A firm that rents filming equipment needs a multi-rotor camera drone with a powered three-axis camera mount. Its customers film from the air with small interchangeable-lens cameras. The pilot flies while a second person aims, so the camera must look any way regardless of heading.

The drones go out every week to crews who didn't buy them. They are set down hard on rough, dusty ground, carried by whatever sticks out, and come back bent. The firm's technicians must replace a damaged arm or leg on location with hand tools. The drones fly in dry weather. Rotor vibration must not show in the picture.

The maker builds small aircraft and camera gear. It has lathes, mills, routers, saws, laser cutting, sheet bending, printers, a vacuum former and a moulding press, and can call on foundries, platers and circuit-board assemblers.

| Need | Target or limit |
|---|---|
| Output | 300 a year |
| Cost to make, without camera | about €3,500 |
| Camera with lens | 1.5 kg; body up to 160 mm wide, 130 mm high |
| Flying mass with that camera | 7 kg at most |
| Across propeller tips | 1.4 m at most (van rack) |
| Height standing | 600 mm at most |
| Flight packs | the fleet's 14.8 V, 4.5 Ah packs |
| Hover with a 0.6 kg camera | 8 min |
| Pan | endless |
| Roll | 25° each way |
| Tilt | straight down to 25° above level |
| Aiming speed, each axis | 100°/s |
| Landing gear | out of an 80° wide picture on every heading |
| Hard landing | one foot takes the whole weight |
| Arm or leg change | 30 min |

**Design reasoning**

**What the numbers ask for**

I estimate 5.2 kg at take-off with a 0.6 kg camera. The full 1.5 kg camera makes that 6.1 kg, or 60 N. That weight sizes the rotors and, in a bad landing, a single leg. The third load is the camera's overhang on the roll axis.

**Six rotors inside 1.4 m**

A 356 mm propeller on a 380 W motor should lift about 20 N at 6,250 rpm, which is still to be tested. Six give 120 N, twice the weight. With only four of these rotors, 80 N against 60 N leaves too little for gusts. Eight would fit 1.4 m with 44 mm between tips, but add two motors, controllers and arms to the cost. Six motors on a 450 mm radius leave 94 mm between tips and measure 1,256 mm across.

Hover takes an estimated 48 A. One 4.5 Ah pack, used to 80%, lasts 4.5 minutes, so two run in parallel. They stand on edge either side of the electronics, strapped to the upper hub plate.

**Arms that can be replaced**

A moulded shell would look tidier, but one broken arm would scrap it. Instead, each arm is a straight tube held by two clamps between two hub plates, with two more clamps under its motor. With packs and dome off, four screws free it at the hub.

The arms are 7075 aluminium, 22 mm with a 0.7 mm wall. Full lift bends one by 20 N × 345 mm = 6.9 N·m, which is 29 MPa. The drone's whole weight on one motor makes that 86 MPa, against a yield near 500 MPa. With about 0.18 kg at the tip it rings near 45 Hz, below the 70 Hz of hovering rotors. In phenolic, a tenth as stiff, it would ring near 14 Hz, slow enough to disturb the flight control.

**Legs that turn with the camera**

Fixed legs cross the picture as the camera pans. Retracting legs need their own drives, which hard landings would punish. I hang the legs from the pan frame, so they always keep the same place beside the lens. With the lens level, the front feet stand about 75° off its axis; looking 50° down, the worst case without roll, about 60°. An 80° picture reaches 40°.

Three legs stand without rocking on rough ground. The price is stability: the line between two feet passes only 147 mm from the centre. Tipping could throw running propellers at someone, so the feet must stand further out; how far is to be worked out. The pan joint also carries the airframe on the ground, so panning there would turn the airframe. With propellers running that could cut someone, so a switch in each foot must cut the pan servo on the ground. Whether its unpowered gears then hold the airframe against the rotors' torque is to be tested.

Each leg is a pair of 2 mm plates cut as a truss. The foot stands 103 mm outboard of the middle of the leg's head, so the outer bars carry about 3.1 times the foot load, 93 N per plate with the whole weight on one foot. A 7075 bar buckles sideways at about 160 N with its ends held. A phenolic one would go at 16 N, below the 31 N of simply standing.

**Keeping rotor vibration from the camera**

Twelve rubber balls, eight soft and four firm, sit between the hub and the pan shaft. Balls under the camera alone would leave the mount's gyros shaking. Here the mass of mount, legs and camera, 3 kg with the heaviest one, helps the isolation. Four pins with wide washers catch the load after 2.5 mm of stretch if the balls tear out.

**Three axes, one drive**

The tilt axis lies 35 mm above the camera's base. A 130 mm camera with its weight at mid-height is 30 mm off: 1.5 kg × 9.81 × 0.030 m = 0.44 N·m. A 1 N·m servo, rated at a third of stall, can't hold that directly. A 20:90 tooth belt drive at 95% efficiency gives 1.4 N·m rated and 4.3 N·m at stall. Unloaded speed is 600/4.5 = 133°/s, and about 120°/s against that imbalance.

All three axes use the same servo, pulleys and servo plate. Sliding the plate's clamps along the tube tensions the belt. The servo plate is 5 mm thick because the belt pulls above it.

Roll turns in two 8 × 16 × 5 bearings 28 mm apart. A level camera hangs 114 mm ahead of the front one, so its 1.7 N·m and its weight put about 75 N on that one. The frame's own weight and a tall camera looking down add to this, but that size is rated for about 600 N at rest. Pan has two 20 mm bore bearings. A shoulder on its shaft carries the airframe on the ground, and a circlip carries the mount in flight.

**No wire across the pan axis**

Endless pan needs either a slip ring or a separate supply. The mount gets its own 11.1 V, 0.75 Ah pack, regulator and radio receiver, through which the second person aims. At the 3.8 A maximum, used to 80%, it lasts 9 minutes, as long as the flight packs. Roll and tilt leads cross their joints in slack loops. Motor leads run inside the arms.

**Materials and processes for €3,500**

Carbon plate would be stiffer for its weight, but there are dozens of plates, and most are short and lightly loaded. They are routed from phenolic laminate, mostly 2 mm. Among plates and tubes, aluminium 7075 goes only where stiffness decides: arms, mount tubes, legs and the plate beneath the rubber balls. Those plates are laser-cut, which needs no tooling.

Every tube joint uses one of two glass-filled nylon clamps: 26 on the arms and 39 on the mount. That is 19,500 a year, enough to pay for moulds. Both have a 1 mm slit, so the screws squeeze the tube before the jaws meet. A 1.3 mm bridge keeps each clamp in one piece. The dome is vacuum-formed, because 300 a year doesn't justify a mould that deep.

Shafts, hubs and bearing housings are machined aluminium. Motors, propellers, servos, bearings, belts, fasteners and most electronics are bought; the power and light boards are made to order.

**Assembly and repair**

The upper hub plate is built first, with controllers and power board. Clamps and lower plate are stacked on its screws, then the arms are pushed in and tightened. Motors, isolators, boards, dome and packs follow. The mount is built separately and slides up the pan shaft, where a circlip then holds it. The camera is balanced next, then propellers go on, and the packs are plugged in last. Eight screws under the hub release the isolators with the whole mount.

**Check against the brief**

- Output: the processes suit 300 a year; the hours of assembly are still to be worked out.
- Cost: not costed, so not shown; parts, tooling and labour must be priced before release. Phenolic plates, shared clamps and one repeated drive serve it.
- Camera: 1.5 kg is within the drives' rating. Width is met for a body with its tripod thread in the middle: it needs 80 mm beside the thread, and the leads inside the right hanger leave about 97 mm. The other 17 mm take angled plugs in the camera's side. With the thread elsewhere, the camera plate's place on its tube is to be worked out. Cross and camera tubes 50 mm shorter would leave less than 76 mm. At 30° of roll the tilt pulley passes about 13 mm from a leg, by calculation. Height is met level; the largest body's corners at combined ends of travel are to be tested.
- Flying mass: 6.1 kg by estimate, to be weighed once the changes listed below have added theirs.
- Across tips: met, 1,256 mm.
- Height: met, 531 mm.
- Flight packs: met, two in parallel.
- Hover: 9 Ah × 0.8 / 48 A = 9 minutes by estimate, to be tested. The weight of the changes listed below and the voltage lost in the diodes may take all of the spare minute, so both must be calculated first.
- Pan: met, no stop.
- Roll: met, 30° each way.
- Tilt: met, 90° down to 30° up.
- Aiming speed: met by calculation on tilt, 120°/s, and on roll, where 1.5 kg would have to sit over 70 mm off the axis to bring 133°/s down to 100°/s; pan under wind load is to be tested.
- Landing gear out of picture: met on every heading while the camera isn't rolled. Past about 20° of roll, a foot enters the side of an 80° picture aimed steeply down, so it is missed there. The wider stance must cure this up to 25° of roll. Propellers are another matter: above about 4° of upward tilt, an 80° wide 16:9 picture takes them in. Whether upward shots may be narrower is a question for the buyer, not yet answered.
- Hard landing: to be tested. By calculation the leg plates hold only if the ends of their bars are held firmly; the leg tube sees 43 MPa. The plates must be thickened to hold with loose ends too, at the wider stance. The pan joint and rubber balls are the other doubts; their loads must be worked out too.
- Arm or leg change: to be tested. Drawing motor leads through an arm will take most of the time.
- Vibration in the picture: to be tested.

Some weak spots stay open. The belts and motors are open to dust, so the belts need covers and the motors a trial in it. The tilt axis has one height, so a tall camera must be steadied by hand when power is off; the axis needs a lock. The flight packs have no fuse, because a blown one could drop the aircraft; the flight board warns and lands instead. A short could still start a fire, so each pack needs its own fuse and blocking diode. If one pack or its leads short, the other then lands the aircraft; a short on the power board they share would blow both fuses and drop it, so the board's poles need insulating from each other.

Not yet in the model that follows:
- wider stance, thicker leg plates, foot switches, fuses and diodes, belt covers, tilt lock and the power board's insulation, which hold up its release

design.py (build123d, millimetres) builds the pieces and their assembly, and ends with product, the parts list, where each made piece names the folder of its shop programs. Its other words: bodies: what moves as one, the first standing still; joins: how the copies of a body hold; joints: a tree, each at 0 in the pose drawn; couples: gears, screws, belts and cables; cables: drawn only; order: each copy with the way it comes from, and how far; show: about six seconds of the product at work; yearly: how many are made in a year; spec: the ratings, loads, sizes and flows of such a product; drives: what moves each axis; tools: tool points with their payload; balances: it walks, flies, swims or balances. Part 1 of 4:

FILE: design.py
"""Hexacopter camera drone: a tube-and-plate airframe over a three-axis, belt-driven gimbal whose legs pan with the camera."""
import math
from collections import defaultdict

from build123d import *


# Plates and screws
PLATE = 2
M3, M3_CORE, M3_CLEAR, M3_FREE, PRESS_NUT_HOLE = 3, 2.5, 3.2, 3.4, 4.2
EDGE = 4.5  # from a screw's centre to the plate's edge
LEAD_IN = 0.4
SEAT_FIT, JOURNAL_FIT = -0.01, -0.02  # on the diameter: a bearing is pressed into its M7 seat, and slides on its f6 journal
PRESS_NUT_D, PRESS_NUT_H, PRESS_NUT_SHANK = 5.6, 1.5, 1.5  # KF2-M3 broaching nut, which needs 4.4 to the edge
SPACER_D = 6

# Airframe. Heights are measured from the plane of the booms.
BOOM_ANGLES = [30 + 60 * k for k in range(6)]
BAY_ANGLES = [60 * k for k in range(6)]  # the bays between the booms
NOSE = 240  # the way it flies
TAIL, SIDE_BOOMS = NOSE - 180, (NOSE + 90, NOSE - 90)
MOTOR_R = 450
BOOM_D, BOOM_WALL = 22, 0.7  # slimmer than the gimbal's tubes
BOOM_ROOT, BOOM_L = 50, 432  # the tip stands out of the last clamp
BOOM_CLAMP_W, BOOM_CLAMP_H, BOOM_CLAMP_T, BOOM_PITCH = 37, 28, 6, 30
CLAMP_SLIT = 1  # a clamp's jaws never meet, so that its two screws squeeze the tube
CLAMP_BRIDGE = 1.3  # ties the jaws together outside one screw, so that a clamp is fitted as one piece
CORE_TAPER = 0.14  # of moulded screw holes, on the radius
HUB_CLAMPS = (53, 105)
HUB_R, HUB_BORE = 115, 48
NOSE_SCALLOP, SIDE_SCALLOP, SIDE_SCALLOP_ANGLE = (99, 140), (106, 90), 70  # in the lower plate's rim: nearest distance from the centre, and radius
TAIL_CUT = (104, -11)  # the inner corner of the flat that is cut out of its tail
END_WINDOW = [(58, -18), (85, -33), (85, 33), (58, 18)]  # along and across the bays of nose and tail
SIDE_WINDOW = [(58, -1), (99, -5), (97, 19), (88, 35), (58, 18)]  # along the other bays, and toward the side boom
BOOM_SLOT = (88, 24, 16)  # under each side boom: radius, length and width
RIM_POST_R, RIM_POST_ANGLE = 108, 53
NOSE_EDGE, NOSE_W, NOSE_HOLE_R, NOSE_HOLE_PITCHES = 113, 84, 107, (44, 72)  # the upper plate's straight edge, and its accessory holes
HUB_FACE = BOOM_CLAMP_H / 2 + PLATE
MOTOR_CLAMP_SPAN, MOTOR_PLATE_W = 54, 47
MOTOR_HOLES = [(12.5, 0), (-12.5, 0), (0, 9.5), (0, -9.5)]  # the standard 19 and 25 mm motor pattern
MOTOR_D, MOTOR_H, MOTOR_SHAFT = 46, 25, 4
STATOR_D, STATOR_Z, STATOR_H, STATOR_TEETH, MAGNETS = 40, 8, 10, 18, 24
MOTOR_BEARING_Z = (1, 14)
MOTOR_LEAD_BOW, MOTOR_LEAD_SLEEVE = (29, 7.6, 10.6), (7, 2.4, 0.3)  # into the boom's tip: x, z and radius; the sleeve's inside and wall
PROP_D, PROP_HUB_H, PROP_SCREWS = 356, 7, 12  # 14 x 4.7 in
PROP_ANGLES = (150, 170, 20, 60, 70, 150)
DOME_R, DOME_H, DOME_WALL, DOME_FLANGE_R, DOME_SCREW_R, DOME_DRAFT = 71.5, 109, 1.1, 81.5, 77.5, 3
SQUARE_ANGLES = [NOSE + 45 + 90 * k for k in range(4)]  # dome screws, board posts and damper groups
PACK_R = 92  # each pack stands on its edge beside the dome
PAD_L, PAD_W, PAD_T = 33, 10, 1  # rubber strips under the camera and the gimbal's pack
CUSHION, CUSHIONS = (18, 10, 5), [(-5, -56), (2, 0), (-5, 56)]  # keep a pack off the heads of the screws
STRAP_Y, STRAP_W, STRAP_T = 39, 20, 1
STRAP_BAR, STRAP_SLOT = (97, 103), 8  # from the centre line
ESC_R, ESC_L, ESC_W, ESC_H, ESC_TIE_R, LEAD_HOLE_R = 82, 42, 22, 9, 88, 46
GROMMET, BOARD_STUD = (18, 14), 8
BOARD_PITCH, BOARD_T, BOARD_POST, BOARD_MOUNT, POWER_BOARD_D = 45, 1.6, 15, 8, 100
POWER_PAD_R, POWER_PAD_PITCH, POWER_PAD_HOLE, PACK_PADS = 44, 7.2, 4.5, (12, 5)  # XT60 sockets for the controllers, and the packs' pigtails
STACK_FEED, FEED_PITCH = (0, 39), 3  # Micro-Fit 3.0 socket for the flight board
LIGHT_OUTLETS, OUTLET_PITCH = [(x, y) for y in (-29, -38) for x in (-4.5, 4.5)], 2.5  # JST XH sockets
LIGHT_PITCH = (17.5, 11)
LIGHT_RUN, LIGHT_TAPES = (6.5, 9.8), (250, 390)  # where the lights' wires lie on their boom and are taped
BRACKET_CLAMPS, BRACKET_DROP = (123, 153), 38

# Isolator stage
HUB_POST = 18
DAMPER_D, DAMPER_GAP, DAMPER_NECK = 18, 15.5, 9
DAMPER_BORE, DAMPER_LIP = 6, 1.8
# Four pins are screwed to the gimbal plate and stand free in the damper plate. Their washers catch the gimbal after 2.5 mm of stretch.
DAMPER_PIN_R, DAMPER_PIN_L, DAMPER_PIN_HOLE, CATCH_WASHER = 57, 20, 10, (15, 1)
DRIVER_NOTCH = 9  # in the gimbal plate, under each screw of the damper plate
DAMPER_TIP, DAMPER_SIDE = 75, (61, 16)  # along and across an arm of the plates

# Gimbal tubes and clamps
TUBE_D, TUBE_WALL = 25, 0.7
CLAMP_H, CLAMP_T, CLAMP_PITCH = 29, 6.5, 32
CLAMP_FACE = CLAMP_H / 2 + PLATE
CLAMP_STEP = 8  # between two clamps that stand side by side

# Belt drive, alike on all three axes. Heights are measured from the outer face of the bearing's plate.
BELT_PITCH, BELT_W, BELT_LAND, BELT_BACK = 3, 6, 0.38, 0.85  # HTD 3M
GROOVE_R, TOOTH_TIP_R = 0.98, 0.3  # HTD 3M pulley: round grooves, and round tips that clear the roots of the belt's teeth
LARGE_TEETH, SMALL_TEETH = 90, 20
LARGE_R, SMALL_R = (n * BELT_PITCH / (2 * math.pi) for n in (LARGE_TEETH, SMALL_TEETH))
BELT_TEETH = {"pan": 126, "roll": 106, "tilt": 102}
PULLEY_Z, PULLEY_W, PULLEY_WEB, SPOKES = 10, 8, 3, 6
FLANGE_D, FLANGE_BOLTS, PILOT_D = 35, 28, 10
FLANGE_TOP = PULLEY_Z + PULLEY_W - PULLEY_WEB
CAP_TOP = PULLEY_Z + PULLEY_W + PLATE
SERVO_L, SERVO_W, SERVO_UP, SERVO_DOWN, SERVO_EAR = 40, 20, 7.5, 29.5, 2.5  # standard servo, from the top of its ears
SERVO_HOLES, SERVO_AXIS = (49.5, 10), 10
SPLINE_D, SPLINE_TEETH, SPLINE_Z = 5.9, 25, (9.5, 13)  # 25T servo spline
SERVO_SIDE, SERVO_CLAMP_SPAN = 32, 38
SERVO_PLATE_T = 5  # it carries the belt's overhung pull
SERVO_PLATE_FACE = CLAMP_H / 2 + SERVO_PLATE_T
SMALL_BEARING, PAN_BEARING = (8, 16, 5), (20, 32, 7)  # 688 and 6804
CUP_D, CUP_T, CUP_PILOT, CUP_BOLTS = 28, 5, 18, 23
CUP_PILOT_H = 1.6  # the pilot ends inside its plate, clear of the screws' heads
BLOCK_T, BLOCK_WAIST = 8, 16
SHAFT_PIN = 42  # from the drive shaft's shoulder to its ISO 8752 spring pin
ROLL_SPACER, TILT_SPACER, SHIM_T, SHIMS = 2, 4, 0.5, 2  # DIN 988 shims are chosen on assembly, to suit the clamps' height
# The roll hub carries 1.8 N m of overhang at the rated payload; its foot stays shut on the saddle to 6.7 N m.
ROLL_HUB_L, ROLL_HUB_FOOT, ROLL_HUB_STEM, ROLL_HUB_ROOT = 20, (39, 5), (-7, 11), 4.5
ROLL_HUB_PITCH, ROLL_HUB_PIN, ROLL_HUB_SLIT, PINCH_Y, PINCH_THREAD = 12, 5, 1, 7.5, 8
ROLL_HUB_AT = 2 * CLAMP_FACE + ROLL_SPACER + SHIMS * SHIM_T + ROLL_HUB_L / 2  # from the roll shaft's shoulder
STABILISER, STABILISER_ASIDE, PAN_STABILISER_R = (35, 26, 12), 8, 46  # its gyro senses turning about the normal of its base
TILT_STABILISER_Y = TUBE_D / 2 + 1 + STABILISER[0] / 2  # behind the camera tube
ROLL_STABILISER_R = FLANGE_D / 2 + 1 + STABILISER[1] / 2
TIE_T, TIE_W = 0.9, 2.5
POT_D, POT_H, POT_BUSH, POT_SHAFT, POT_REACH = 22, 13, 7, 4, 25
TILT_POT_LIFT, ROLL_POT_LIFT, TILT_POT_X = 5, 22, 8
DRIVE_SOCKET, ROLL_SOCKET, STUB_SOCKET = 9, 17.5, 21  # depths of the sockets for a potentiometer's spindle
SET_SCREW_L, ROLL_SET_SCREW, STUB_SET_SCREW = 3, 6, -12.5  # ISO 4026 M3 on each spindle: its length, and its heights from the shafts' shoulders

# ISO 8752 spring pin
SPRING_PIN_D = 3  # nominal diameter: that of the drilled hole
SPRING_PIN_L = 16  # length
SPRING_PIN_WALL = 0.6  # wall thickness
SPRING_PIN_CHAMFER = 0.6  # length of the tapered ends
SPRING_PIN_SLOT = 0.36  # slot width, fitted

# Pan frame and legs
PAN_POSE = -28
PAN_Z = -(HUB_FACE + HUB_POST + 3 * PLATE + DAMPER_GAP + CAP_TOP + CLAMP_FACE)
LEG_ANGLES = {"rear": 90, "left": 210, "right": 330}
PAN_CLAMPS = (17, 68)
HOUSING_D, HOUSING_FLANGE_D, HOUSING_FLANGE = 37, 54, 1.5
HOUSING_H = HOUSING_FLANGE + PAN_BEARING[2]
CIRCLIP_Z = -2 * CLAMP_FACE - HOUSING_H - SHIM_T
CIRCLIP_GROOVE, PAN_SHAFT_END, PAN_SHAFT_BORE = (19, 1.3), CIRCLIP_Z - 3.5, (15, 48)  # DIN 471 20 x 1.2
LEG_R, LEG_CLAMP_SPAN = 191, 41
LEG_TUBE_L = LEG_R + LEG_CLAMP_SPAN / 2 - PAN_CLAMPS[0] + CLAMP_T
FOOT_AT, LEG_SPACER_AT, LEG_BAR = (103, -302), (96.5, -284), 7
LEG_TIP, LEG_TIP_R = 6, 5  # the blunt tip ends so far below the foot's screw, and leaves the foot's hollow open
LEG_LOBE, LEG_TOP_BAR = 4.5, (13.5, 18)  # radius round the head's screws; lower and upper edge
LEG_HEAD = (LEG_CLAMP_SPAN / 2 + 4, CLAMP_PITCH / 2 + 4)
LEG_TOP = CLAMP_PITCH / 2 + LEG_LOBE
LEG_OUTER, LEG_INNER, LEG_BRACE = 17.5, 22.5, 25  # degrees from upright of the two edges and the brace
WASHER_T = 0.5  # under the upper screws: it leans a leg's plates together
FOOT_D, FOOT_W, LEG_SPACER_L = 24, 20, 20.6
FOOT_WAIST, FOOT_WALL, FOOT_BOSS, FOOT_RELIEF = 20.5, 1.6, 6.4, 0.4  # the plates bear on the boss and clear the rims
BOOM_Z = FOOT_D / 2 - FOOT_AT[1] - PAN_Z

# Roll and tilt unit
DOWN_TUBE_Y, ROLL_Z, ROLL_POSE = 94, -251, 5
ROLL_CLAMP = 19  # from the roll axis up to the first clamp
DOWN_TUBE_L = 130
YOKE_X, YOKE_Y, YOKE_HALF, YOKE_ARM, YOKE_RISE = -12, 80, 155, 117, 12  # wide enough for a body of 160 with plugs in its side
SADDLE_SPAN, SADDLE_T = 52, 4  # it carries the camera's overhang
SADDLE_HUB_Y = DOWN_TUBE_Y + CLAMP_FACE - ROLL_HUB_AT - YOKE_Y
TILT_CLAMP = 18  # from the tilt axis back to the side tube's last clamp
CROSS_TUBE_L = 2 * YOKE_HALF - TUBE_D - 1
SIDE_TUBE_L = YOKE_ARM - TILT_CLAMP + CLAMP_PITCH / 2 + CLAMP_T
STUB_PIN = 22.5  # from the tilt stub's head to its spring pin
HANGER_X = (-YOKE_HALF + CLAMP_H / 2 + STUB_PIN, YOKE_HALF + CLAMP_FACE - SHAFT_PIN)
HANGER_DROP, HANGER_LEAN, TILT_POSE = 58, 6, 12
HANGER_CROSS, HANGER_SLOT = 8, (12, 4)  # the slotted cross at a hanger's pivot
CAMERA_TUBE_L = HANGER_X[1] - HANGER_X[0] + CLAMP_T
CAMERA_X, CAMERA_CLAMP_SPAN, CAMERA_PLATE_T, CAMERA_SCREW_Y = 16, 52, 5, 27
CAMERA_PLATE_CORNER, NUT_POCKET, CAMERA_PAD_SPAN = (44, 46), (7, 3), 26

ON_FLOOR = (Align.CENTER, Align.CENTER, Align.MIN)


# ---------------------------------------------------------------- shared features

def grid(dx, dy, at=(0, 0)):
    """The corners of a rectangle."""
    return [(at[0] + i * dx / 2, at[1] + j * dy / 2) for i in (-1, 1) for j in (-1, 1)]


def around(points, angles):
    """The points, turned about the origin to each angle."""
    return [(x * math.cos(a) - y * math.sin(a), x * math.sin(a) + y * math.cos(a)) for a in map(math.radians, angles) for x, y in points]


def pairs(stations, pitch=CLAMP_PITCH):
    """The two screws of a clamp at each station along x."""
    return [(x, side * pitch / 2) for x in stations for side in (-1, 1)]


def holes(points, d=M3_CLEAR):
    """Round holes in the open sketch."""
    with Locations(*points):
        Circle(d / 2, mode=Mode.SUBTRACT)


def rounded(points, radius):
    """A polygon with round corners, as a sketch."""
    if sum(a[0] * b[1] - b[0] * a[1] for a, b in zip(points, points[1:] + points[:1])) < 0:
        points = points[::-1]
    with BuildSketch(mode=Mode.PRIVATE) as outline:
        Polygon(*points, align=None)
        fillet(outline.vertices(), radius)
    return outline.sketch


def rod(d, z0, z1, at=((0, 0),), mode=Mode.ADD):
    """Upright cylinders in the open part."""
    with Locations(*[(x, y, min(z0, z1)) for x, y in at]):
        Cylinder(d / 2, abs(z1 - z0), align=ON_FLOOR, mode=mode)


def bore(d, z0, z1, at=((0, 0),)):
    rod(d, z0, z1, at, Mode.SUBTRACT)


def slit_jaws(tube_d, width, height, pitch):
    """Makes the open part a clamp: the bore, the slit as far as the bridge, and a drafted hole for each screw in each jaw."""
    Cylinder(tube_d / 2, width, rotation=(0, 90, 0), mode=Mode.SUBTRACT)
    with Locations((0, CLAMP_BRIDGE, 0)):
        Box(width, width, CLAMP_SLIT, mode=Mode.SUBTRACT)
    with Locations(*[Rot(turn, 0, 0) * Pos(x, y) for turn in (0, 180) for x, y in pairs([0], pitch)]):
        Cone(M3_CLEAR / 2, M3_CLEAR / 2 + CORE_TAPER, height / 2, align=ON_FLOOR, mode=Mode.SUBTRACT)


def half_section(points):
    """The half section (radius, z) of a round piece, as a sketch."""
    with BuildSketch(Plane.XZ, mode=Mode.PRIVATE) as section:
        Polygon(*points, align=None)
    return section.sketch


def tube(d, length, wall=TUBE_WALL):
    with BuildPart() as part:
        with BuildSketch(Plane.YZ):
            Circle(d / 2)
            Circle(d / 2 - wall, mode=Mode.SUBTRACT)
        extrude(amount=length)
    return part.part


HUB_SCREWS = around(pairs(HUB_CLAMPS, BOOM_PITCH), BOOM_ANGLES)
HUB_POSTS = [p for p in around(pairs(HUB_CLAMPS[:1], BOOM_PITCH), BOOM_ANGLES)
             if min(math.dist(p, q) for q in around([(HUB_CLAMPS[0], 0)], SQUARE_ANGLES)) > DAMPER_D]
BOARD_HOLES = grid(BOARD_PITCH, BOARD_PITCH)
DOME_SCREWS = around([(DOME_SCREW_R, 0)], SQUARE_ANGLES)
HUB_NUTS = around(BOARD_HOLES, [NOSE]) + DOME_SCREWS
RIM_POSTS = around([(RIM_POST_R, 0)], (NOSE - RIM_POST_ANGLE, NOSE + RIM_POST_ANGLE))
MOUNT_SCREWS = grid(MOTOR_CLAMP_SPAN, BOOM_PITCH)
PROP_HOLES = [(PROP_SCREWS / 2, 0), (-PROP_SCREWS / 2, 0)]
FIRM_DAMPERS = around([(DAMPER_TIP, 0)], SQUARE_ANGLES)
DAMPER_PINS = around([(DAMPER_PIN_R, 0)], SQUARE_ANGLES)
SOFT_DAMPERS = around(pairs(DAMPER_SIDE[:1], 2 * DAMPER_SIDE[1]), SQUARE_ANGLES)
FLANGE_SCREWS = around([(FLANGE_BOLTS / 2, 0)], (45, 135, 225, 315))
CUP_SCREWS = around([(CUP_BOLTS / 2, 0)], (0, 120, 240))
PAN_INNER, PAN_OUTER = (around(pairs([r]), LEG_ANGLES.values()) for r in PAN_CLAMPS)
LEG_SCREWS = grid(LEG_CLAMP_SPAN, CLAMP_PITCH)
SERVO_SCREWS = grid(*SERVO_HOLES, at=(0, -SERVO_SIDE))
SERVO_CLAMP_SCREWS = grid(SERVO_CLAMP_SPAN, CLAMP_PITCH)
TEE_CLAMPS = (CLAMP_PITCH / 2 + CLAMP_STEP, CLAMP_PITCH / 2 + 2 * CLAMP_STEP)  # on a tube that butts against another
CORNER_SCREWS = grid(CLAMP_PITCH, CLAMP_PITCH) + pairs(TEE_CLAMPS[:1])
SLIDER_SCREWS = grid(CLAMP_PITCH, CLAMP_PITCH) + pairs(TEE_CLAMPS)
ROLL_CLAMPS = (ROLL_CLAMP, ROLL_CLAMP + CLAMP_STEP)
TILT_CLAMPS = (TILT_CLAMP, TILT_CLAMP + CLAMP_STEP)  # on the belt's side
SADDLE_SCREWS = grid(SADDLE_SPAN, CLAMP_PITCH)
SADDLE_HUB_SCREWS = grid(CLAMP_PITCH, ROLL_HUB_PITCH, at=(0, SADDLE_HUB_Y))
FOOT_SCREWS = grid(ROLL_HUB_PITCH, CLAMP_PITCH)
PINCH_SCREWS = [(side * ROLL_HUB_PITCH / 2, PINCH_Y) for side in (-1, 1)]
HANGER_SCREWS = [(0, y + side * CLAMP_PITCH / 2) for y in (0, -HANGER_DROP) for side in (-1, 1)]
CAMERA_SCREWS = grid(CAMERA_CLAMP_SPAN, CLAMP_PITCH)


# ---------------------------------------------------------------- airframe pieces

def make_boom():
    return tube(BOOM_D, BOOM_L, BOOM_WALL)


def make_boom_clamp():
    """A square collar; the boom lies along x."""
    with BuildPart() as part:
        with BuildSketch():
            RectangleRounded(BOOM_CLAMP_T, BOOM_CLAMP_W, 1)
        extrude(amount=BOOM_CLAMP_H / 2, both=True)
        slit_jaws(BOOM_D, BOOM_CLAMP_W, BOOM_CLAMP_H, BOOM_PITCH)
    return part.part


def scallops(size, angles):
    """Bites out of the rim of the open sketch."""
    holes(around([(sum(size), 0)], angles), 2 * size[1])


def make_lower_hub_plate():
    windows = [rounded(around(END_WINDOW, [a]), 4) for a in (NOSE, TAIL)]
    windows += [rounded(around([(x, side * y) for x, y in SIDE_WINDOW], [a - side * 30]), 4) for a in SIDE_BOOMS for side in (-1, 1)]
    with BuildPart() as part:
        with BuildSketch():
            Circle(HUB_R)
            scallops(NOSE_SCALLOP, [NOSE])
            scallops(SIDE_SCALLOP, (NOSE - SIDE_SCALLOP_ANGLE, NOSE + SIDE_SCALLOP_ANGLE))
            with Locations(Rot(0, 0, TAIL) * Pos(*TAIL_CUT)):
                RectangleRounded(HUB_R, HUB_R, 4, align=(Align.MIN, Align.MIN), mode=Mode.SUBTRACT)
            add(windows, mode=Mode.SUBTRACT)
            with PolarLocations(BOOM_SLOT[0], len(SIDE_BOOMS), SIDE_BOOMS[0]):
                RectangleRounded(*BOOM_SLOT[1:], 4, mode=Mode.SUBTRACT)
            holes([(0, 0)], HUB_BORE)
            holes(HUB_SCREWS + RIM_POSTS)
        extrude(amount=PLATE)
    return part.part


def make_upper_hub_plate():
    nose = rounded(around([(90, -NOSE_W / 2), (NOSE_EDGE, -NOSE_W / 2), (NOSE_EDGE, NOSE_W / 2), (90, NOSE_W / 2)], [NOSE]), 4)
    inner, outer = STRAP_BAR
    with BuildPart() as part:
        with BuildSketch():
            Circle(HUB_R)
            with PolarLocations(NOSE_EDGE + 10, 1, NOSE):
                Rectangle(20, NOSE_W, mode=Mode.SUBTRACT)
            add(nose)
            with PolarLocations(0, len(SIDE_BOOMS), SIDE_BOOMS[0]):  # each strap goes round a bar between a slot and a notch
                with Locations(*pairs([inner - STRAP_SLOT / 2], 2 * STRAP_Y)):
                    RectangleRounded(STRAP_SLOT, STRAP_W + 4, 2, mode=Mode.SUBTRACT)
                with Locations(*pairs([outer + STRAP_SLOT], 2 * STRAP_Y)):
                    RectangleRounded(2 * STRAP_SLOT, STRAP_W + 12, 6, mode=Mode.SUBTRACT)
            holes([(0, 0)], HUB_BORE)
            holes(around([(LEAD_HOLE_R, 0)], BAY_ANGLES), GROMMET[0])  # for the controllers' leads
            holes(around(pairs([ESC_TIE_R], ESC_W + 1), BAY_ANGLES))  # for their ties
            holes(around([p for pitch in NOSE_HOLE_PITCHES for p in pairs([NOSE_HOLE_R], pitch)], [NOSE]))
            holes(HUB_SCREWS + RIM_POSTS)
            holes(HUB_NUTS, PRESS_NUT_HOLE)
        extrude(amount=PLATE)
    return part.part


def barrel():
    """The outline of a motor mount, with its four screws."""
    x, y = MOTOR_CLAMP_SPAN / 2 + 4, BOOM_PITCH / 2 + 4
    with BuildSketch(mode=Mode.PRIVATE) as outline:
        with BuildLine():
            for s in (1, -1):
                ThreePointArc((s * x, s * y), (0, s * MOTOR_PLATE_W / 2), (-s * x, s * y))
                Line((-s * x, s * y), (-s * x, -s * y))
        make_face()
        fillet(outline.vertices(), 3)
        holes(MOUNT_SCREWS)
    return outline.sketch


def make_motor_plate():
    outline = barrel()
    with BuildPart() as part:
        extrude(outline, PLATE, dir=(0, 0, 1))
        bore(9, 0, PLATE)
        bore(M3_CLEAR, 0, PLATE, MOTOR_HOLES)
    return part.part


def make_light_board():
    outline = barrel()
    with BuildPart() as part:
        extrude(outline, BOARD_T, dir=(0, 0, 1))
    return part.part


def make_power_board():
    with BuildPart() as part:
        with BuildSketch():
            Circle(POWER_BOARD_D / 2)
            holes(BOARD_HOLES)
            holes(around(pairs([POWER_PAD_R], POWER_PAD_PITCH), BAY_ANGLES), POWER_PAD_HOLE)
        extrude(amount=BOARD_T)
    return part.part


def make_propeller_washer():
    with BuildPart() as part:
        with BuildSketch():
            Circle(10)
            holes(PROP_HOLES)
        extrude(amount=PLATE)
    return part.part


def dome_section(inset=0):
    """Half the section of the solid dome: a ball on a drafted skirt, which runs down to the flange's underside."""
    r, centre, a = DOME_R - inset, DOME_H - DOME_R, math.radians(DOME_DRAFT)
    shoulder = (r * math.cos(a), centre + r * math.sin(a))
    with BuildSketch(Plane.XZ, mode=Mode.PRIVATE) as section:
        with BuildLine():
            Polyline((0, centre + r), (0, 0), (shoulder[0] + shoulder[1] * math.tan(a), 0), shoulder)
            RadiusArc(shoulder, (0, centre + r), -r)
        make_face()
    return section.sketch


def make_dome():
    outside, inside = dome_section(), dome_section(DOME_WALL)
    with BuildPart() as part:
        revolve(outside, Axis.Z)
        rod(2 * DOME_FLANGE_R, 0, DOME_WALL)  # screwed flange
        revolve(inside, Axis.Z, mode=Mode.SUBTRACT)
        bore(M3_FREE, 0, DOME_WALL, DOME_SCREWS)
    return part.part


def make_receiver_bracket():
    """Hangs beside a boom, which lies along x."""
    x0, x1, top = BRACKET_CLAMPS[0] - 4, BRACKET_CLAMPS[1] + 4, BOOM_PITCH / 2 + 4
    outline = rounded([(x0, top), (x1, top), (x1, -top), (x1 - 8, -BRACKET_DROP), (x0, -BRACKET_DROP)], 3)
    windows = [rounded([(x0 + 7, 12), (x1 - 10, 12), (x0 + 7, -8)], 2), rounded([(x1 - 7, 8), (x1 - 7, -12), (x0 + 10, -12)], 2)]
    with BuildPart() as part:
        with BuildSketch():
            add(outline)
            add(windows, mode=Mode.SUBTRACT)
            holes(pairs(BRACKET_CLAMPS, BOOM_PITCH))
        extrude(amount=PLATE)
    return part.part


def damper_cross(waist):
    """Four arms with three damper holes in each; waist: the radius between two arms."""
    x, y = DAMPER_SIDE
    arm = [*around([(waist, 0)], [-45]), (x - 6, -y - 10), (x + 7, -y - 9), (DAMPER_TIP + 11, 0), (x + 7, y + 9), (x - 6, y + 10)]
    outline = rounded(around(arm, SQUARE_ANGLES), 7)
    with BuildSketch(mode=Mode.PRIVATE) as cross:
        add(outline)
        holes(FIRM_DAMPERS + SOFT_DAMPERS, DAMPER_NECK)
        with PolarLocations(38, len(SQUARE_ANGLES), SQUARE_ANGLES[0]):
            RectangleRounded(18, 24, 5, mode=Mode.SUBTRACT)
    return cross.sketch


def make_damper_plate():
    outline = damper_cross(60)
    with BuildPart() as part:
        extrude(outline, PLATE)
        bore(40, 0, PLATE)
        bore(M3_CLEAR, 0, PLATE, HUB_POSTS)
        bore(DAMPER_PIN_HOLE, 0, PLATE, DAMPER_PINS)
    return part.part


def make_gimbal_plate():
    outline = damper_cross(44)
    with BuildPart() as part:
        extrude(outline, PLATE)
        bore(M3_FREE, 0, PLATE, FLANGE_SCREWS + DAMPER_PINS)
        bore(DRIVER_NOTCH, 0, PLATE, HUB_POSTS)
    return part.part


# ---------------------------------------------------------------- gimbal: tubes, clamps and plates

def make_leg_tube():
    return tube(TUBE_D, LEG_TUBE_L)


def make_down_tube():
    return tube(TUBE_D, DOWN_TUBE_L)


def make_cross_tube():
    return tube(TUBE_D, CROSS_TUBE_L)


def make_side_tube():
    return tube(TUBE_D, SIDE_TUBE_L)


def make_camera_tube():
    return tube(TUBE_D, CAMERA_TUBE_L)


def make_tube_clamp():
    """A ring between two screw posts; the tube lies along x."""
    with BuildPart() as part:
        Cylinder(CLAMP_H / 2 - 0.2, CLAMP_T - 0.8, rotation=(0, 90, 0))
        Box(2.4, CLAMP_PITCH, CLAMP_H - 6)  # webs between ring and posts
        rod(CLAMP_T, -CLAMP_H / 2, CLAMP_H / 2, pairs([0]))
        slit_jaws(TUBE_D, CLAMP_PITCH + CLAMP_T, CLAMP_H, CLAMP_PITCH)
    return part.part


def pan_plate(outer_hole, open_arms, tie_holes=()):
    half, tip = CLAMP_PITCH / 2 + EDGE, PAN_CLAMPS[1] + EDGE
    outline = rounded(around([(PAN_CLAMPS[0] + 2, -half), (tip, -half), (tip, half), (PAN_CLAMPS[0] + 2, half)], LEG_ANGLES.values()), 4)
    with BuildPart() as part:
        with BuildSketch():
            add(outline)
            with Locations(*[Rot(0, 0, LEG_ANGLES[arm]) * Pos(47, 0) for arm in open_arms]):
                RectangleRounded(28, 25, 4, mode=Mode.SUBTRACT)
            holes([(0, 0)], PAN_BEARING[1])
            holes([*PAN_INNER, *tie_holes])
            holes(PAN_OUTER, outer_hole)
        extrude(amount=PLATE)
    return part.part


def make_upper_pan_plate():
    return pan_plate(PRESS_NUT_HOLE, LEG_ANGLES)


def make_lower_pan_plate():
    # the rear arm is solid, as the pan stabiliser's seat
    return pan_plate(M3_CLEAR, ("left", "right"), around(pairs([PAN_STABILISER_R], STABILISER[1] + TIE_T), [LEG_ANGLES["rear"]]))


def leg_line(x, angle, y):
    """The point at height y on a line that leaves the underside of the leg's head at x."""
    return x - (y + LEG_HEAD[1]) * math.tan(math.radians(angle)), y


def make_leg_plate():
    """A truss of two bars, a brace and a rung under a square head; x points outward, y up."""
    w, h = LEG_HEAD
    outer = lambda y: leg_line(w - LEG_BAR, LEG_OUTER, y)
    inner = lambda y: leg_line(LEG_BAR - w, LEG_INNER, y)
    brace = lambda y: leg_line(-2 * LEG_BAR, LEG_BRACE, y)
    tip, (low, top) = FOOT_AT[1] - LEG_TIP, LEG_TOP_BAR
    windows = [rounded([outer(-h), (-LEG_BAR, -h), outer(-182)], 1.2),
               rounded([brace(-52), inner(-52), inner(-215), brace(-211)], 1.6),
               rounded([outer(-218), inner(-222), inner(-279), outer(-276)], 3)]
    with BuildPart() as part:
        with BuildSketch() as outline:
            Polygon((w - 1, top), (1 - w, top), (1 - w, -top), (-w, -h), leg_line(-w, LEG_INNER, tip), leg_line(w, LEG_OUTER, tip), (w, -h), (w - 1, -top), align=None)
            fillet(outline.vertices().group_by(Axis.Y)[0], LEG_TIP_R)
            with Locations(*LEG_SCREWS):
                Circle(LEG_LOBE)
            add(windows, mode=Mode.SUBTRACT)
            RectangleRounded(LEG_CLAMP_SPAN - 7, 2 * low, 4, mode=Mode.SUBTRACT)
            holes(LEG_SCREWS + [FOOT_AT, LEG_SPACER_AT], M3_FREE)
        extrude(amount=PLATE)
    return part.part


def foot_hollow():
    """The half section of the drafted hollow in one end of a foot, between boss and flared rim."""
    rim, waist, boss, end = FOOT_D / 2 - FOOT_WALL, FOOT_WAIST / 2 - FOOT_WALL, FOOT_BOSS / 2, FOOT_W / 2
    with BuildSketch(Plane.XZ, mode=Mode.PRIVATE) as section:
        with BuildLine():
            Polyline((rim, end), (boss, end), (boss + 0.2, FOOT_WALL / 2), (waist - 0.1, FOOT_WALL / 2))
            SagittaArc((waist - 0.1, FOOT_WALL / 2), (rim, end), 0.35)
        make_face()
    return section.sketch


def make_foot():
    """A waisted, thin-walled spool, hollow from both ends down to a web."""
    r, rim, hollow = FOOT_D / 2, FOOT_W / 2 - FOOT_RELIEF, foot_hollow()
    hollows = [hollow, Rot(180, 0, 0) * hollow]
    with BuildPart() as part:
        with BuildSketch(Plane.XZ):
            with BuildLine():
                Polyline((r, rim - 1), (r, rim), (0, rim), (0, -rim), (r, -rim), (r, 1 - rim))
                ThreePointArc((r, 1 - rim), (FOOT_WAIST / 2, 0), (r, rim - 1))
            make_face()
        revolve(axis=Axis.Z)
        rod(FOOT_BOSS + 1, -FOOT_W / 2, FOOT_W / 2)
        for section in hollows:
            revolve(section, Axis.Z, mode=Mode.SUBTRACT)
        with Locations(Rot(0, 0, 0), Rot(180, 0, 0)):
            Cone(M3_CLEAR / 2, M3_CLEAR / 2 + CORE_TAPER, FOOT_W / 2, align=ON_FLOOR, mode=Mode.SUBTRACT)
    return part.part


def sleeve(inside, outside, length):
    with BuildPart() as part:
        rod(outside, 0, length)
        bore(inside, 0, length)
    return part.part


def make_leg_spacer():
    return sleeve(M3_CLEAR, SPACER_D, LEG_SPACER_L)


def tee_plate(screws, hole, window):
    """Ties a tube along x to one along y."""
    x0, x1 = -CLAMP_PITCH / 2 - EDGE, max(x for x, _ in screws) + EDGE
    with BuildPart() as part:
        with BuildSketch():
            with Locations(((x0 + x1) / 2, 0)):
                RectangleRounded(x1 - x0, CLAMP_PITCH + 2 * EDGE, EDGE)
            holes(around([(CLAMP_PITCH / 2 + 26, 0)], (90, 180, 270)), 48)  # waisted edges
            if window:
                RectangleRounded(22, 22, 5, mode=Mode.SUBTRACT)
            holes(screws, hole)
        extrude(amount=PLATE)
    return part.part


def make_slider_plate():
    return tee_plate(SLIDER_SCREWS, M3_CLEAR, True)


def make_slider_nut_plate():
    return tee_plate(SLIDER_SCREWS, PRESS_NUT_HOLE, True)


def make_corner_plate():
    return tee_plate(CORNER_SCREWS, M3_CLEAR, False)


def make_corner_nut_plate():
    return tee_plate(CORNER_SCREWS, PRESS_NUT_HOLE, False)


def pivot_plate(stations, hole):
    """Carries a bearing cup ahead of the end of a tube, which lies along x."""
    half, back, nose = CLAMP_PITCH / 2 + EDGE, stations[-1] + EDGE, CUP_D / 2 + 1.5
    with BuildPart() as part:
        with BuildSketch() as outline:
            Polygon((back, -half), (back, half), (3, half), (-nose, 12), (-nose, -12), (3, -half), align=None)
            fillet(outline.vertices().filter_by_position(Axis.X, 0, back), EDGE)
            fillet(outline.vertices().group_by(Axis.X)[0], 14)
            holes([(0, 0)], CUP_PILOT)
            holes(CUP_SCREWS)
            holes(pairs(stations), hole)
        extrude(amount=PLATE)
    return part.part


def make_rear_roll_plate():
    return pivot_plate(ROLL_CLAMPS, M3_CLEAR)


def make_front_roll_plate():
    return pivot_plate(ROLL_CLAMPS, PRESS_NUT_HOLE)


def make_outer_tilt_plate():
    return pivot_plate(TILT_CLAMPS, M3_CLEAR)


def make_tilt_nut_plate():
    return pivot_plate(TILT_CLAMPS, PRESS_NUT_HOLE)


def make_inner_tilt_plate():
    return pivot_plate([TILT_POT_X, TILT_CLAMP], PRESS_NUT_HOLE)


def make_servo_plate():
    """Sits on two clamps, with the servo beside the tube."""
    x, y = SERVO_CLAMP_SPAN / 2 + EDGE, CLAMP_PITCH / 2 + EDGE
    ear, low = SERVO_HOLES[0] / 2 + EDGE, -SERVO_SIDE - SERVO_W / 2 - 4
    outline = rounded([(x, y), (-x, y), (-x, -10), (-ear, -y), (-ear, low), (ear, low), (ear, -y), (x, -10)], 4)
    with BuildPart() as part:
        with BuildSketch():
            add(outline)
            RectangleRounded(28, 26, 5, mode=Mode.SUBTRACT)
            with Locations((0, -SERVO_SIDE)):
                RectangleRounded(SERVO_L + 0.6, SERVO_W + 0.6, 1.5, mode=Mode.SUBTRACT)
            holes(SERVO_CLAMP_SCREWS + SERVO_SCREWS, PRESS_NUT_HOLE)
        extrude(amount=SERVO_PLATE_T)
    return part.part


def make_saddle():
    """Hangs the cross tube under the roll hub; its notch clears the bearing cups."""
    x, y = SADDLE_SPAN / 2 + EDGE, CLAMP_PITCH / 2 + EDGE
    front, notch = (SADDLE_HUB_Y + side * (ROLL_HUB_L / 2 + 1) for side in (-1, 1))
    outline = rounded([(x, front), (x, y), (14, y), (14, notch), (-14, notch), (-14, y), (-x, y), (-x, front)], 4)
    with BuildPart() as part:
        with BuildSketch():
            add(outline)
            holes(SADDLE_SCREWS, PRESS_NUT_HOLE)
            holes(SADDLE_HUB_SCREWS)
            holes([(0, SADDLE_HUB_Y - ROLL_HUB_PIN)], PRESS_NUT_HOLE)  # the spring pin is driven out through here
        extrude(amount=SADDLE_T)
    return part.part


def hanger_strip(hole):
    top, bottom = CLAMP_PITCH / 2 + EDGE, -HANGER_DROP - CLAMP_PITCH / 2 - EDGE
    side = [(EDGE, bottom), (EDGE, -6.5), (HANGER_CROSS, -3), (HANGER_CROSS, 3), (EDGE, 6.5), (EDGE, top)]
    outline = rounded(side + [(-x, y) for x, y in side[::-1]], 4)
    with BuildPart() as part:
        with BuildSketch():
            add(outline)
            SlotOverall(*HANGER_SLOT, mode=Mode.SUBTRACT)  # the spring pin and its punch pass here
            holes(HANGER_SCREWS, hole)
        extrude(amount=PLATE)
    return part.part


def make_front_hanger():
    return hanger_strip(M3_CLEAR)


def make_rear_hanger():
    return hanger_strip(PRESS_NUT_HOLE)


def make_camera_plate():
    x, y = CAMERA_CLAMP_SPAN / 2 + 5.5, CLAMP_PITCH / 2 + 5.5
    right, back = CAMERA_PLATE_CORNER
    outline = rounded([(-x, -y), (-19, -y), (-13, -6), (13, -6), (19, -y), (x, -y), (x, 8), (right, 20), (right, back), (-x, back)], 4)
    with BuildPart() as part:
        with BuildSketch():
            add(outline)
            with Locations((0, CAMERA_SCREW_Y + 2)):
                SlotCenterToCenter(14, 6.6, rotation=90, mode=Mode.SUBTRACT)  # for the 1/4-20 tripod screw
            holes(CAMERA_SCREWS, PRESS_NUT_HOLE)
        extrude(amount=CAMERA_PLATE_T)
        bore(NUT_POCKET[0], CAMERA_PLATE_T - NUT_POCKET[1], CAMERA_PLATE_T, CAMERA_SCREWS)
    return part.part


def make_tilt_pot_bracket():
    x, y = TILT_POT_X, CLAMP_PITCH / 2
    outline = rounded([(-10, 0), (x - 2, -y - 5), (x + 6, -y - 3), (x, 0), (x + 6, y + 3), (x - 2, y + 5)], 3.5)
    with BuildPart() as part:
        with BuildSketch():
            add(outline)
            holes([(0, 0)], POT_BUSH + 0.2)
            holes(pairs([x]))
        extrude(amount=PLATE)
    return part.part


def make_gyro_plate():
    """The roll stabiliser's seat, on the pulley's four screws; the module is set flush with its three edges."""
    (length, width, _), hub = STABILISER, FLANGE_BOLTS / 2 + 1
    x, y0, y1 = -ROLL_STABILISER_R - width / 2, STABILISER_ASIDE - length / 2, STABILISER_ASIDE + length / 2
    outline = rounded([(x, y0), (-hub - 3, y0), (-hub + 3, -hub), (hub, -hub), (hub, hub), (-hub, y1), (x, y1)], 2.5)
    with BuildPart() as part:
        with BuildSketch():
            add(outline)
            holes([(0, 0)], PILOT_D)
            holes([*FLANGE_SCREWS, (x + width + TIE_T / 2, STABILISER_ASIDE)])
        extrude(amount=PLATE)
    return part.part


def make_roll_pot_arm():
    reach = math.hypot(*ROLL_POT_POST)
    outline = rounded([(-8, -8), (6, -8), (reach + 6.5, -4), (reach + 6.5, 4), (6, 8), (-8, 8)], 3.5)
    with BuildPart() as part:
        with BuildSketch():
            add(outline)
            holes([(0, 0)], POT_BUSH + 0.2)
            with Locations((reach, 0)):
                SlotCenterToCenter(5, M3_FREE, mode=Mode.SUBTRACT)  # its post moves with the servo when the belt is tensioned
        extrude(amount=PLATE)
    return part.part


# ---------------------------------------------------------------- gimbal: shafts, housings and belt drives

def flanged_end(collar_d, collar_z):
    """The outline (radius, z) of a shaft from its bearing's shoulder, over the pulley's flange, to the pilot."""
    flange, pilot, top = FLANGE_D / 2, PILOT_D / 2 - 0.05, CAP_TOP - 0.5
    return [(collar_d / 2, collar_z), (collar_d / 2, PULLEY_Z), (flange - LEAD_IN, PULLEY_Z), (flange, PULLEY_Z + LEAD_IN), (flange, FLANGE_TOP - LEAD_IN),
            (flange - LEAD_IN, FLANGE_TOP), (pilot, FLANGE_TOP), (pilot, top - LEAD_IN), (pilot - LEAD_IN, top)]


def journal(d, end, shoulder):
    """One sliding fit from the end to the shoulder, so that no force of assembly goes through the balls."""
    r = (d + JOURNAL_FIT) / 2
    return [(r - LEAD_IN, end), (r, end + LEAD_IN), (r, shoulder)]


COLLAR_D, STUB_HEAD = 10.5, 1.5
ROLL_SHAFT_PIN = ROLL_HUB_AT + ROLL_HUB_PIN
PAN_SHAFT_PROFILE = journal(PAN_BEARING[0], PAN_SHAFT_END, HOUSING_H) + flanged_end(23, HOUSING_H)
ROLL_SHAFT_PROFILE = journal(SMALL_BEARING[0], -ROLL_HUB_AT - ROLL_HUB_L / 2, 0) + flanged_end(COLLAR_D, 0)
DRIVE_SHAFT_PROFILE = journal(SMALL_BEARING[0], -SHAFT_PIN - BLOCK_T / 2, 0) + flanged_end(COLLAR_D, 0)
STUB_PROFILE = journal(SMALL_BEARING[0], -STUB_PIN - BLOCK_T / 2, 0) + [(COLLAR_D / 2, 0), (COLLAR_D / 2, STUB_HEAD)]


def solid_section(profile):
    return half_section([(0, profile[0][1]), *profile, (0, profile[-1][1])])


def make_pan_shaft():
    section = solid_section(PAN_SHAFT_PROFILE)
    with BuildPart() as part:
        revolve(section, Axis.Z)
        with BuildSketch(Plane.XY.offset(CIRCLIP_Z)):
            Circle(PAN_BEARING[0])
            Circle(CIRCLIP_GROOVE[0] / 2, mode=Mode.SUBTRACT)
        extrude(amount=-CIRCLIP_GROOVE[1], mode=Mode.SUBTRACT)
        bore(PAN_SHAFT_BORE[0], PAN_SHAFT_END, PAN_SHAFT_END + PAN_SHAFT_BORE[1])
        bore(M3, PULLEY_Z, FLANGE_TOP, FLANGE_SCREWS)
    return part.part


def pinned_shaft(profile, pin, socket, flange_screws=(), set_screw=None):
    """A shaft with a pin hole near one end and a socket for a potentiometer in the other. set_screw: the height of a tapped hole into the socket."""
    section, top = solid_section(profile), profile[-1][1]
    with BuildPart() as part:
        revolve(section, Axis.Z)
        bore(POT_SHAFT, top - socket, top)
        if set_screw is not None:
            with Locations(Pos(0, 0, set_screw) * Rot(-90, 0, 0)):
                Cylinder(M3 / 2, COLLAR_D, align=ON_FLOOR, mode=Mode.SUBTRACT)
        with Locations((0, 0, -pin)):
            Cylinder(SPRING_PIN_D / 2, 2 * SMALL_BEARING[0], rotation=(0, 90, 0), mode=Mode.SUBTRACT)
        if flange_screws:
            bore(M3, PULLEY_Z, FLANGE_TOP, flange_screws)
    return part.part


def make_drive_shaft():
    return pinned_shaft(DRIVE_SHAFT_PROFILE, SHAFT_PIN, DRIVE_SOCKET, FLANGE_SCREWS)


def make_roll_shaft():
    return pinned_shaft(ROLL_SHAFT_PROFILE, ROLL_SHAFT_PIN, ROLL_SOCKET, FLANGE_SCREWS, ROLL_SET_SCREW)


def make_tilt_stub():
    return pinned_shaft(STUB_PROFILE, STUB_PIN, STUB_SOCKET, set_screw=STUB_SET_SCREW)


def seat(bearing, top, bottom, clear, proud=0):
    """The inner outline (radius, z) of a housing: lead-in, bearing seat, shoulder and clear bore. proud: how far the bearing stands out."""
    r, floor = (bearing[1] + SEAT_FIT) / 2, top + proud - bearing[2]
    return [(r + 0.3, top), (r, top - 0.3), (r, floor), (clear / 2, floor), (clear / 2, bottom)]


HOUSING_OUTSIDE = [(PAN_BEARING[1] / 2 - 0.05, -PLATE + 0.2), (PAN_BEARING[1] / 2 - 0.05, 0), (HOUSING_FLANGE_D / 2, 0), (HOUSING_FLANGE_D / 2, HOUSING_FLANGE),
                   (HOUSING_D / 2, HOUSING_FLANGE), (HOUSING_D / 2, HOUSING_H)]
HOUSING_INSIDE = seat(PAN_BEARING, HOUSING_H, -PLATE + 0.2, 29)
CUP_OUTSIDE = [(CUP_D / 2, -CUP_T), (CUP_D / 2, 0), (CUP_PILOT / 2 - 0.05, 0), (CUP_PILOT / 2 - 0.05, CUP_PILOT_H)]
CUP_INSIDE = seat(SMALL_BEARING, CUP_PILOT_H, -CUP_T, 14, PLATE - CUP_PILOT_H)


def make_pan_housing():
    section = half_section(HOUSING_OUTSIDE + HOUSING_INSIDE)
    with BuildPart() as part:
        revolve(section, Axis.Z)
        bore(M3_CLEAR, 0, HOUSING_FLANGE, PAN_INNER)
    return part.part


def make_bearing_cup():
    section = half_section(CUP_OUTSIDE + CUP_INSIDE)
    with BuildPart() as part:
        revolve(section, Axis.Z)
        bore(M3, -CUP_T, 0, CUP_SCREWS)
    return part.part


def make_shaft_block():
    """Takes a clamp's place between two plates, and is pinned to a shaft along x."""
    y0, y1, z0, z1 = CLAMP_PITCH / 2 - 3.5, CLAMP_PITCH / 2 + 3.5, BLOCK_WAIST / 2, CLAMP_H / 2
    with BuildPart() as part:
        with BuildSketch(Plane.YZ):
            Rectangle(2 * y1, CLAMP_H)
            with Locations((0, z1), (0, -z1)):
                RectangleRounded(2 * y0, 2 * (z1 - z0), 5, mode=Mode.SUBTRACT)
            holes([(0, 0)], SMALL_BEARING[0])
        extrude(amount=BLOCK_T / 2, both=True)
        chamfer([e for e in part.edges().filter_by(GeomType.CIRCLE) if e.is_closed], LEAD_IN)
        bore(M3_CLEAR, -z1, z1, pairs([0]))
        bore(SPRING_PIN_D, -z0, z0)
    return part.part


def roll_hub_section():
    """A stem on a wide foot, with the shaft at the origin."""
    (left, right), half, floor, top = ROLL_HUB_STEM, ROLL_HUB_FOOT[0] / 2, -CLAMP_H / 2, BLOCK_WAIST / 2
    step = floor + ROLL_HUB_FOOT[1]
    with BuildSketch(mode=Mode.PRIVATE) as section:
        Polygon((-half, floor), (half, floor), (half, step), (right, step), (right, top), (left, top), (left, step), (-half, step), align=None)
        fillet(section.vertices().group_by(Axis.Y)[1].filter_by_position(Axis.X, left, right), ROLL_HUB_ROOT)
    return section.sketch

def make_roll_hub():
    """Clamped and pinned to the roll shaft, which lies along x; four screws draw the saddle against its foot."""
    section, floor, top = Plane.YZ * roll_hub_section(), -CLAMP_H / 2, BLOCK_WAIST / 2
    with BuildPart() as part:
        extrude(section, ROLL_HUB_L / 2, both=True)
        Cylinder(SMALL_BEARING[0] / 2, ROLL_HUB_L, rotation=(0, 90, 0), mode=Mode.SUBTRACT)
        chamfer([e for e in part.edges().filter_by(GeomType.CIRCLE) if e.is_closed], LEAD_IN)
        Box(ROLL_HUB_L, ROLL_HUB_STEM[1], ROLL_HUB_SLIT, align=(Align.CENTER, Align.MIN, Align.CENTER), mode=Mode.SUBTRACT)
        bore(M3_CLEAR, 0, top, PINCH_SCREWS)
        bore(M3, -PINCH_THREAD, 0, PINCH_SCREWS)
        bore(M3_CORE, floor, 0, PINCH_SCREWS)
        bore(M3, floor, 0, FOOT_SCREWS)
        bore(SPRING_PIN_D, floor, top, [(-ROLL_HUB_PIN, 0)])
    return part.part


def toothed(teeth):
    """The outline of an HTD 3M pulley, with a groove on +x."""
    tip = teeth * BELT_PITCH / (2 * math.pi) - BELT_LAND
    with BuildSketch(mode=Mode.PRIVATE) as outline:
        Circle(tip)
        with PolarLocations(tip - TOOTH_TIP_R, teeth):
            Circle(GROOVE_R, mode=Mode.SUBTRACT)
        fillet(outline.vertices(), TOOTH_TIP_R)
    return outline.sketch


def spline():
    with BuildSketch(mode=Mode.PRIVATE) as outline:
        Polygon(*[around([(SPLINE_D / 2 - 0.25 * (k % 2), 0)], [180 * k / SPLINE_TEETH])[0] for k in range(2 * SPLINE_TEETH)], align=None)
    return outline.sketch


RIM_R = LARGE_R - 4.5  # inside the large pulley's rim


def make_large_pulley():
    teeth, web = toothed(LARGE_TEETH), PULLEY_W - PULLEY_WEB
    with BuildPart() as part:
        extrude(teeth, PULLEY_W)
        Cone(RIM_R + 0.2, RIM_R, web, align=ON_FLOOR, mode=Mode.SUBTRACT)
        with BuildSketch(Plane.XY.offset(web)) as windows:
            Circle(RIM_R - 0.5)
            Circle(FLANGE_D / 2 + 0.5, mode=Mode.SUBTRACT)
            with PolarLocations(RIM_R / 2, SPOKES):
                Rectangle(RIM_R, 5, mode=Mode.SUBTRACT)
            fillet(windows.vertices(), 3)
        extrude(amount=PULLEY_WEB, mode=Mode.SUBTRACT)
        bore(PILOT_D, web, PULLEY_W)
        bore(M3_CLEAR, web, PULLEY_W, FLANGE_SCREWS)
    return part.part


SOCKET_Z = tuple(z - PLATE - PULLEY_Z for z in SPLINE_Z)  # the spline, from the small pulley's teeth
GUIDE_D = 23


def make_small_pulley():
    teeth, socket = toothed(SMALL_TEETH), Pos(0, 0, SOCKET_Z[0]) * spline()
    with BuildPart() as part:
        extrude(teeth, PULLEY_W)
        rod(GUIDE_D, -1.5, 0)
        rod(10, SOCKET_Z[0], 0)
        revolve(half_section([(4.5, PULLEY_W), (4.7, 2), (6, 2), (6.2, PULLEY_W)]), Axis.Z, mode=Mode.SUBTRACT)  # cored out
        extrude(socket, SOCKET_Z[1] - SOCKET_Z[0], mode=Mode.SUBTRACT)
        bore(M3_CLEAR, 0, PULLEY_W)
    return part.part


def make_belt_guide():
    return sleeve(M3_CLEAR, GUIDE_D, PLATE)


def make_pulley_cap():
    with BuildPart() as part:
        with BuildSketch():
            Circle(FLANGE_D / 2)
            holes([(0, 0)], PILOT_D)
            holes(FLANGE_SCREWS)
        extrude(amount=PLATE)
    return part.part


def belt_span(axis):
    """The distance between the pulleys, and the slope of the belt's straight runs."""
    span = 2 * LARGE_R
    for _ in range(30):
        slope = math.asin((LARGE_R - SMALL_R) / span)
        span = (BELT_TEETH[axis] * BELT_PITCH - LARGE_R * (math.pi + 2 * slope) - SMALL_R * (math.pi - 2 * slope)) / (2 * math.cos(slope))
    return span, slope


def servo_station(axis):
    """How far along its tube the servo's middle stands from the axis that it drives."""
    return math.sqrt(belt_span(axis)[0] ** 2 - SERVO_SIDE ** 2) + SERVO_AXIS


ROLL_POT_POST = (servo_station("roll") - SERVO_CLAMP_SPAN / 2, CLAMP_PITCH / 2)


def make_belt(axis, first):
    """The large pulley is at the origin and the small one on +x; first: how far past the large pulley the first tooth lies."""
    span, a = belt_span(axis)
    run, wrap = span * math.cos(a), SMALL_R * (math.pi - 2 * a)

    def point(s, out):
        s %= BELT_TEETH[axis] * BELT_PITCH
        if s < run:
            centre, r, turn, on = 0, LARGE_R, math.pi / 2 - a, s
        elif s < 2 * run + wrap:
            centre, r, turn, on = span, SMALL_R, math.pi / 2 - a - min(s - run, wrap) / SMALL_R, max(s - run - wrap, 0)
        else:
            centre, r, turn, on = 0, LARGE_R, a - math.pi / 2 - (s - 2 * run - wrap) / LARGE_R, 0
        return centre + (r + out) * math.cos(turn) + on * math.sin(turn), (r + out) * math.sin(turn) - on * math.cos(turn)

    tooth = [(-0.85, 0), (-0.5, 1.05), (0.5, 1.05), (0.85, 0)]
    corners = [point(s, BELT_BACK) for s in (0, run, run + wrap, 2 * run + wrap)]
    with BuildPart() as part:
        with BuildSketch():
            with BuildLine():
                ThreePointArc(corners[0], (-LARGE_R - BELT_BACK, 0), corners[3])
                Line(corners[3], corners[2])
                ThreePointArc(corners[2], (span + SMALL_R + BELT_BACK, 0), corners[1])
                Line(corners[1], corners[0])
            make_face()
            Polygon(*[point(first + k * BELT_PITCH + u, -BELT_LAND - v) for k in range(BELT_TEETH[axis]) for u, v in tooth][::-1], align=None, mode=Mode.SUBTRACT)
        extrude(amount=BELT_W / 2, both=True)
    return part.part


# ---------------------------------------------------------------- bought: fasteners and bearings

def hexagon(flats, z=0):
    with BuildSketch(Plane.XY.offset(z), mode=Mode.PRIVATE) as outline:
        RegularPolygon(flats / 2, 6, major_radius=False)
    return outline.sketch


def screw(head, length, key):
    section, socket = solid_section([(M3 / 2, -length), *head]), hexagon(key, head[-1][1])
    with BuildPart() as part:
        revolve(section, Axis.Z)
        extrude(socket, -0.6 * key, mode=Mode.SUBTRACT)
    return part.part


def make_cap_screw(length):
    return screw([(M3 / 2, 0), (2.75, 0), (2.75, 2.7), (2.5, 3)], length, 2.5)


def make_button_screw(length):
    return screw([(M3 / 2, 0), (2.85, 0), (2.85, 0.3), (2.3, 1.1), (1.3, 1.65)], length, 2)


def make_set_screw():
    return screw([(M3 / 2, 0)], SET_SCREW_L, 1.5)


def make_lock_nut():
    with BuildPart() as part:
        extrude(hexagon(5.5), 2.4)
        rod(5.2, 2.4, 4)
        bore(M3, 0, 4)
    return part.part


def make_press_nut():
    with BuildPart() as part:
        rod(PRESS_NUT_D, 0, PRESS_NUT_H)
        rod(PRESS_NUT_HOLE + 0.04, -PRESS_NUT_SHANK, 0)  # its knurl, 4.7 over the crests, broaches the laminate
        bore(M3, -PRESS_NUT_SHANK, PRESS_NUT_H)
    return part.part


def make_spring_pin_pin():
    with BuildPart() as pin:
        with Locations((0, 0, -SPRING_PIN_L / 2)):
            Cylinder(SPRING_PIN_D / 2, SPRING_PIN_L)
            chamfer(pin.edges().filter_by(GeomType.CIRCLE), SPRING_PIN_CHAMFER, 0.5 * SPRING_PIN_WALL)
            Cylinder(SPRING_PIN_D / 2 - SPRING_PIN_WALL, SPRING_PIN_L, mode=Mode.SUBTRACT)
        with Locations((0, -SPRING_PIN_D / 2, -SPRING_PIN_L / 2)):
            Box(SPRING_PIN_SLOT, SPRING_PIN_D, SPRING_PIN_L, mode=Mode.SUBTRACT)
    return pin.part


def make_standoff(length):
    with BuildPart() as part:
        extrude(hexagon(5.5), length)
        bore(M3, 0, length)
    return part.part


def make_board_post():
    with BuildPart() as part:
        extrude(hexagon(5.5), BOARD_POST)
        rod(M3, -BOARD_STUD, 0)
        bore(M3, BOARD_POST - BOARD_STUD - 1, BOARD_POST)
    return part.part


def make_board_mount():
    with BuildPart() as part:
        rod(7, 0, BOARD_MOUNT)
        rod(M3, -BOARD_STUD, BOARD_MOUNT + BOARD_STUD)
    return part.part


def make_inner_ring(bearing):
    d, outside, width = bearing
    return sleeve(d, d + 0.32 * (outside - d), width)


def make_outer_ring(bearing):
    d, outside, width = bearing
    with BuildPart() as part:
        rod(outside, 0, width)
        bore(d + 0.32 * (outside - d) + 0.2, 0, width)
        for z in (0, width - 0.3):  # the shields lie below the faces
            bore(d + 0.75 * (outside - d), z, z + 0.3)
    return part.part


def make_circlip():
    with BuildPart() as part:
        with BuildSketch():
            with Locations((-0.6, 0)):
                Circle(11.5)
            with Locations((11.2, 0)):
                RectangleRounded(4.6, 9.5, 1.5)
                Rectangle(6, 1.5, mode=Mode.SUBTRACT)
            holes([(0, 0)], CIRCLIP_GROOVE[0])
            holes(pairs([11.5], 5.4), 2)
        extrude(amount=1.2)
    return part.part


def make_damper():
    """A hollow rubber ball with a neck and a lip at each end."""
    half = DAMPER_GAP / 2
    with BuildPart() as part:
        with BuildSketch(Plane.XZ):
            with BuildLine():
                ThreePointArc((6, -half), (DAMPER_D / 2, 0), (6, half))
                ThreePointArc((DAMPER_BORE / 2, -half + 1), (DAMPER_D / 2 - 2, 0), (DAMPER_BORE / 2, half - 1))
                for s in (1, -1):
                    Polyline(*[(r, s * (half + z)) for r, z in ((6, 0), (DAMPER_NECK / 2, 0), (DAMPER_NECK / 2, PLATE), (7, PLATE), (7, PLATE + 0.8), (5, PLATE + DAMPER_LIP), (DAMPER_BORE / 2, PLATE + DAMPER_LIP), (DAMPER_BORE / 2, -1))])
            make_face()
        revolve(axis=Axis.Z)
    return part.part


def make_damper_pin():
    return sleeve(M3, SPACER_D, DAMPER_PIN_L)


def make_grommet():
    hole, inside, rim = GROMMET[0] / 2, GROMMET[1] / 2, GROMMET[0] / 2 + 2
    section = half_section([(inside, -1.5), (rim, -1.5), (rim, 0), (hole, 0), (hole, PLATE), (rim, PLATE), (rim, PLATE + 1.5), (inside, PLATE + 1.5)])
    with BuildPart() as part:
        revolve(section, Axis.Z)
    return part.part


def band(inside, thickness, width, head=None):
    """A strap or tie drawn tight round a section; head: where a tie's ratchet sits."""
    with BuildPart() as part:
        with BuildSketch():
            add(inside)
            offset(amount=thickness)
            if head:
                with Locations(head):
                    Rectangle(4.5, 3.5)
            add(inside, mode=Mode.SUBTRACT)
        extrude(amount=width / 2, both=True)
    return part.part


def make_plate_tie(width, height):
    """Round a plate and a module that hangs under it."""
    return band(rounded([(-width / 2, -height), (width / 2, -height), (width / 2, PLATE), (-width / 2, PLATE)], 0.1), TIE_T, TIE_W, (0, -height - 1.5))


def make_pack_pad():
    with BuildPart() as part:
        Box(PAD_L, PAD_W, PAD_T, align=ON_FLOOR)
    return part.part


def make_pack_cushion():
    with BuildPart() as part:
        Box(*CUSHION, align=ON_FLOOR)
    return part.part


def make_pack_strap():
    """Round a pack's waist and a bar of the upper hub plate."""
    bar = [(x - PACK_R, -CUSHION[2] - PLATE) for x in STRAP_BAR]
    with BuildSketch(mode=Mode.PRIVATE) as inside:
        Polygon(PACK_WAIST[0], *bar, *PACK_WAIST[2:], align=None)
    return band(inside.sketch, STRAP_T, STRAP_W)
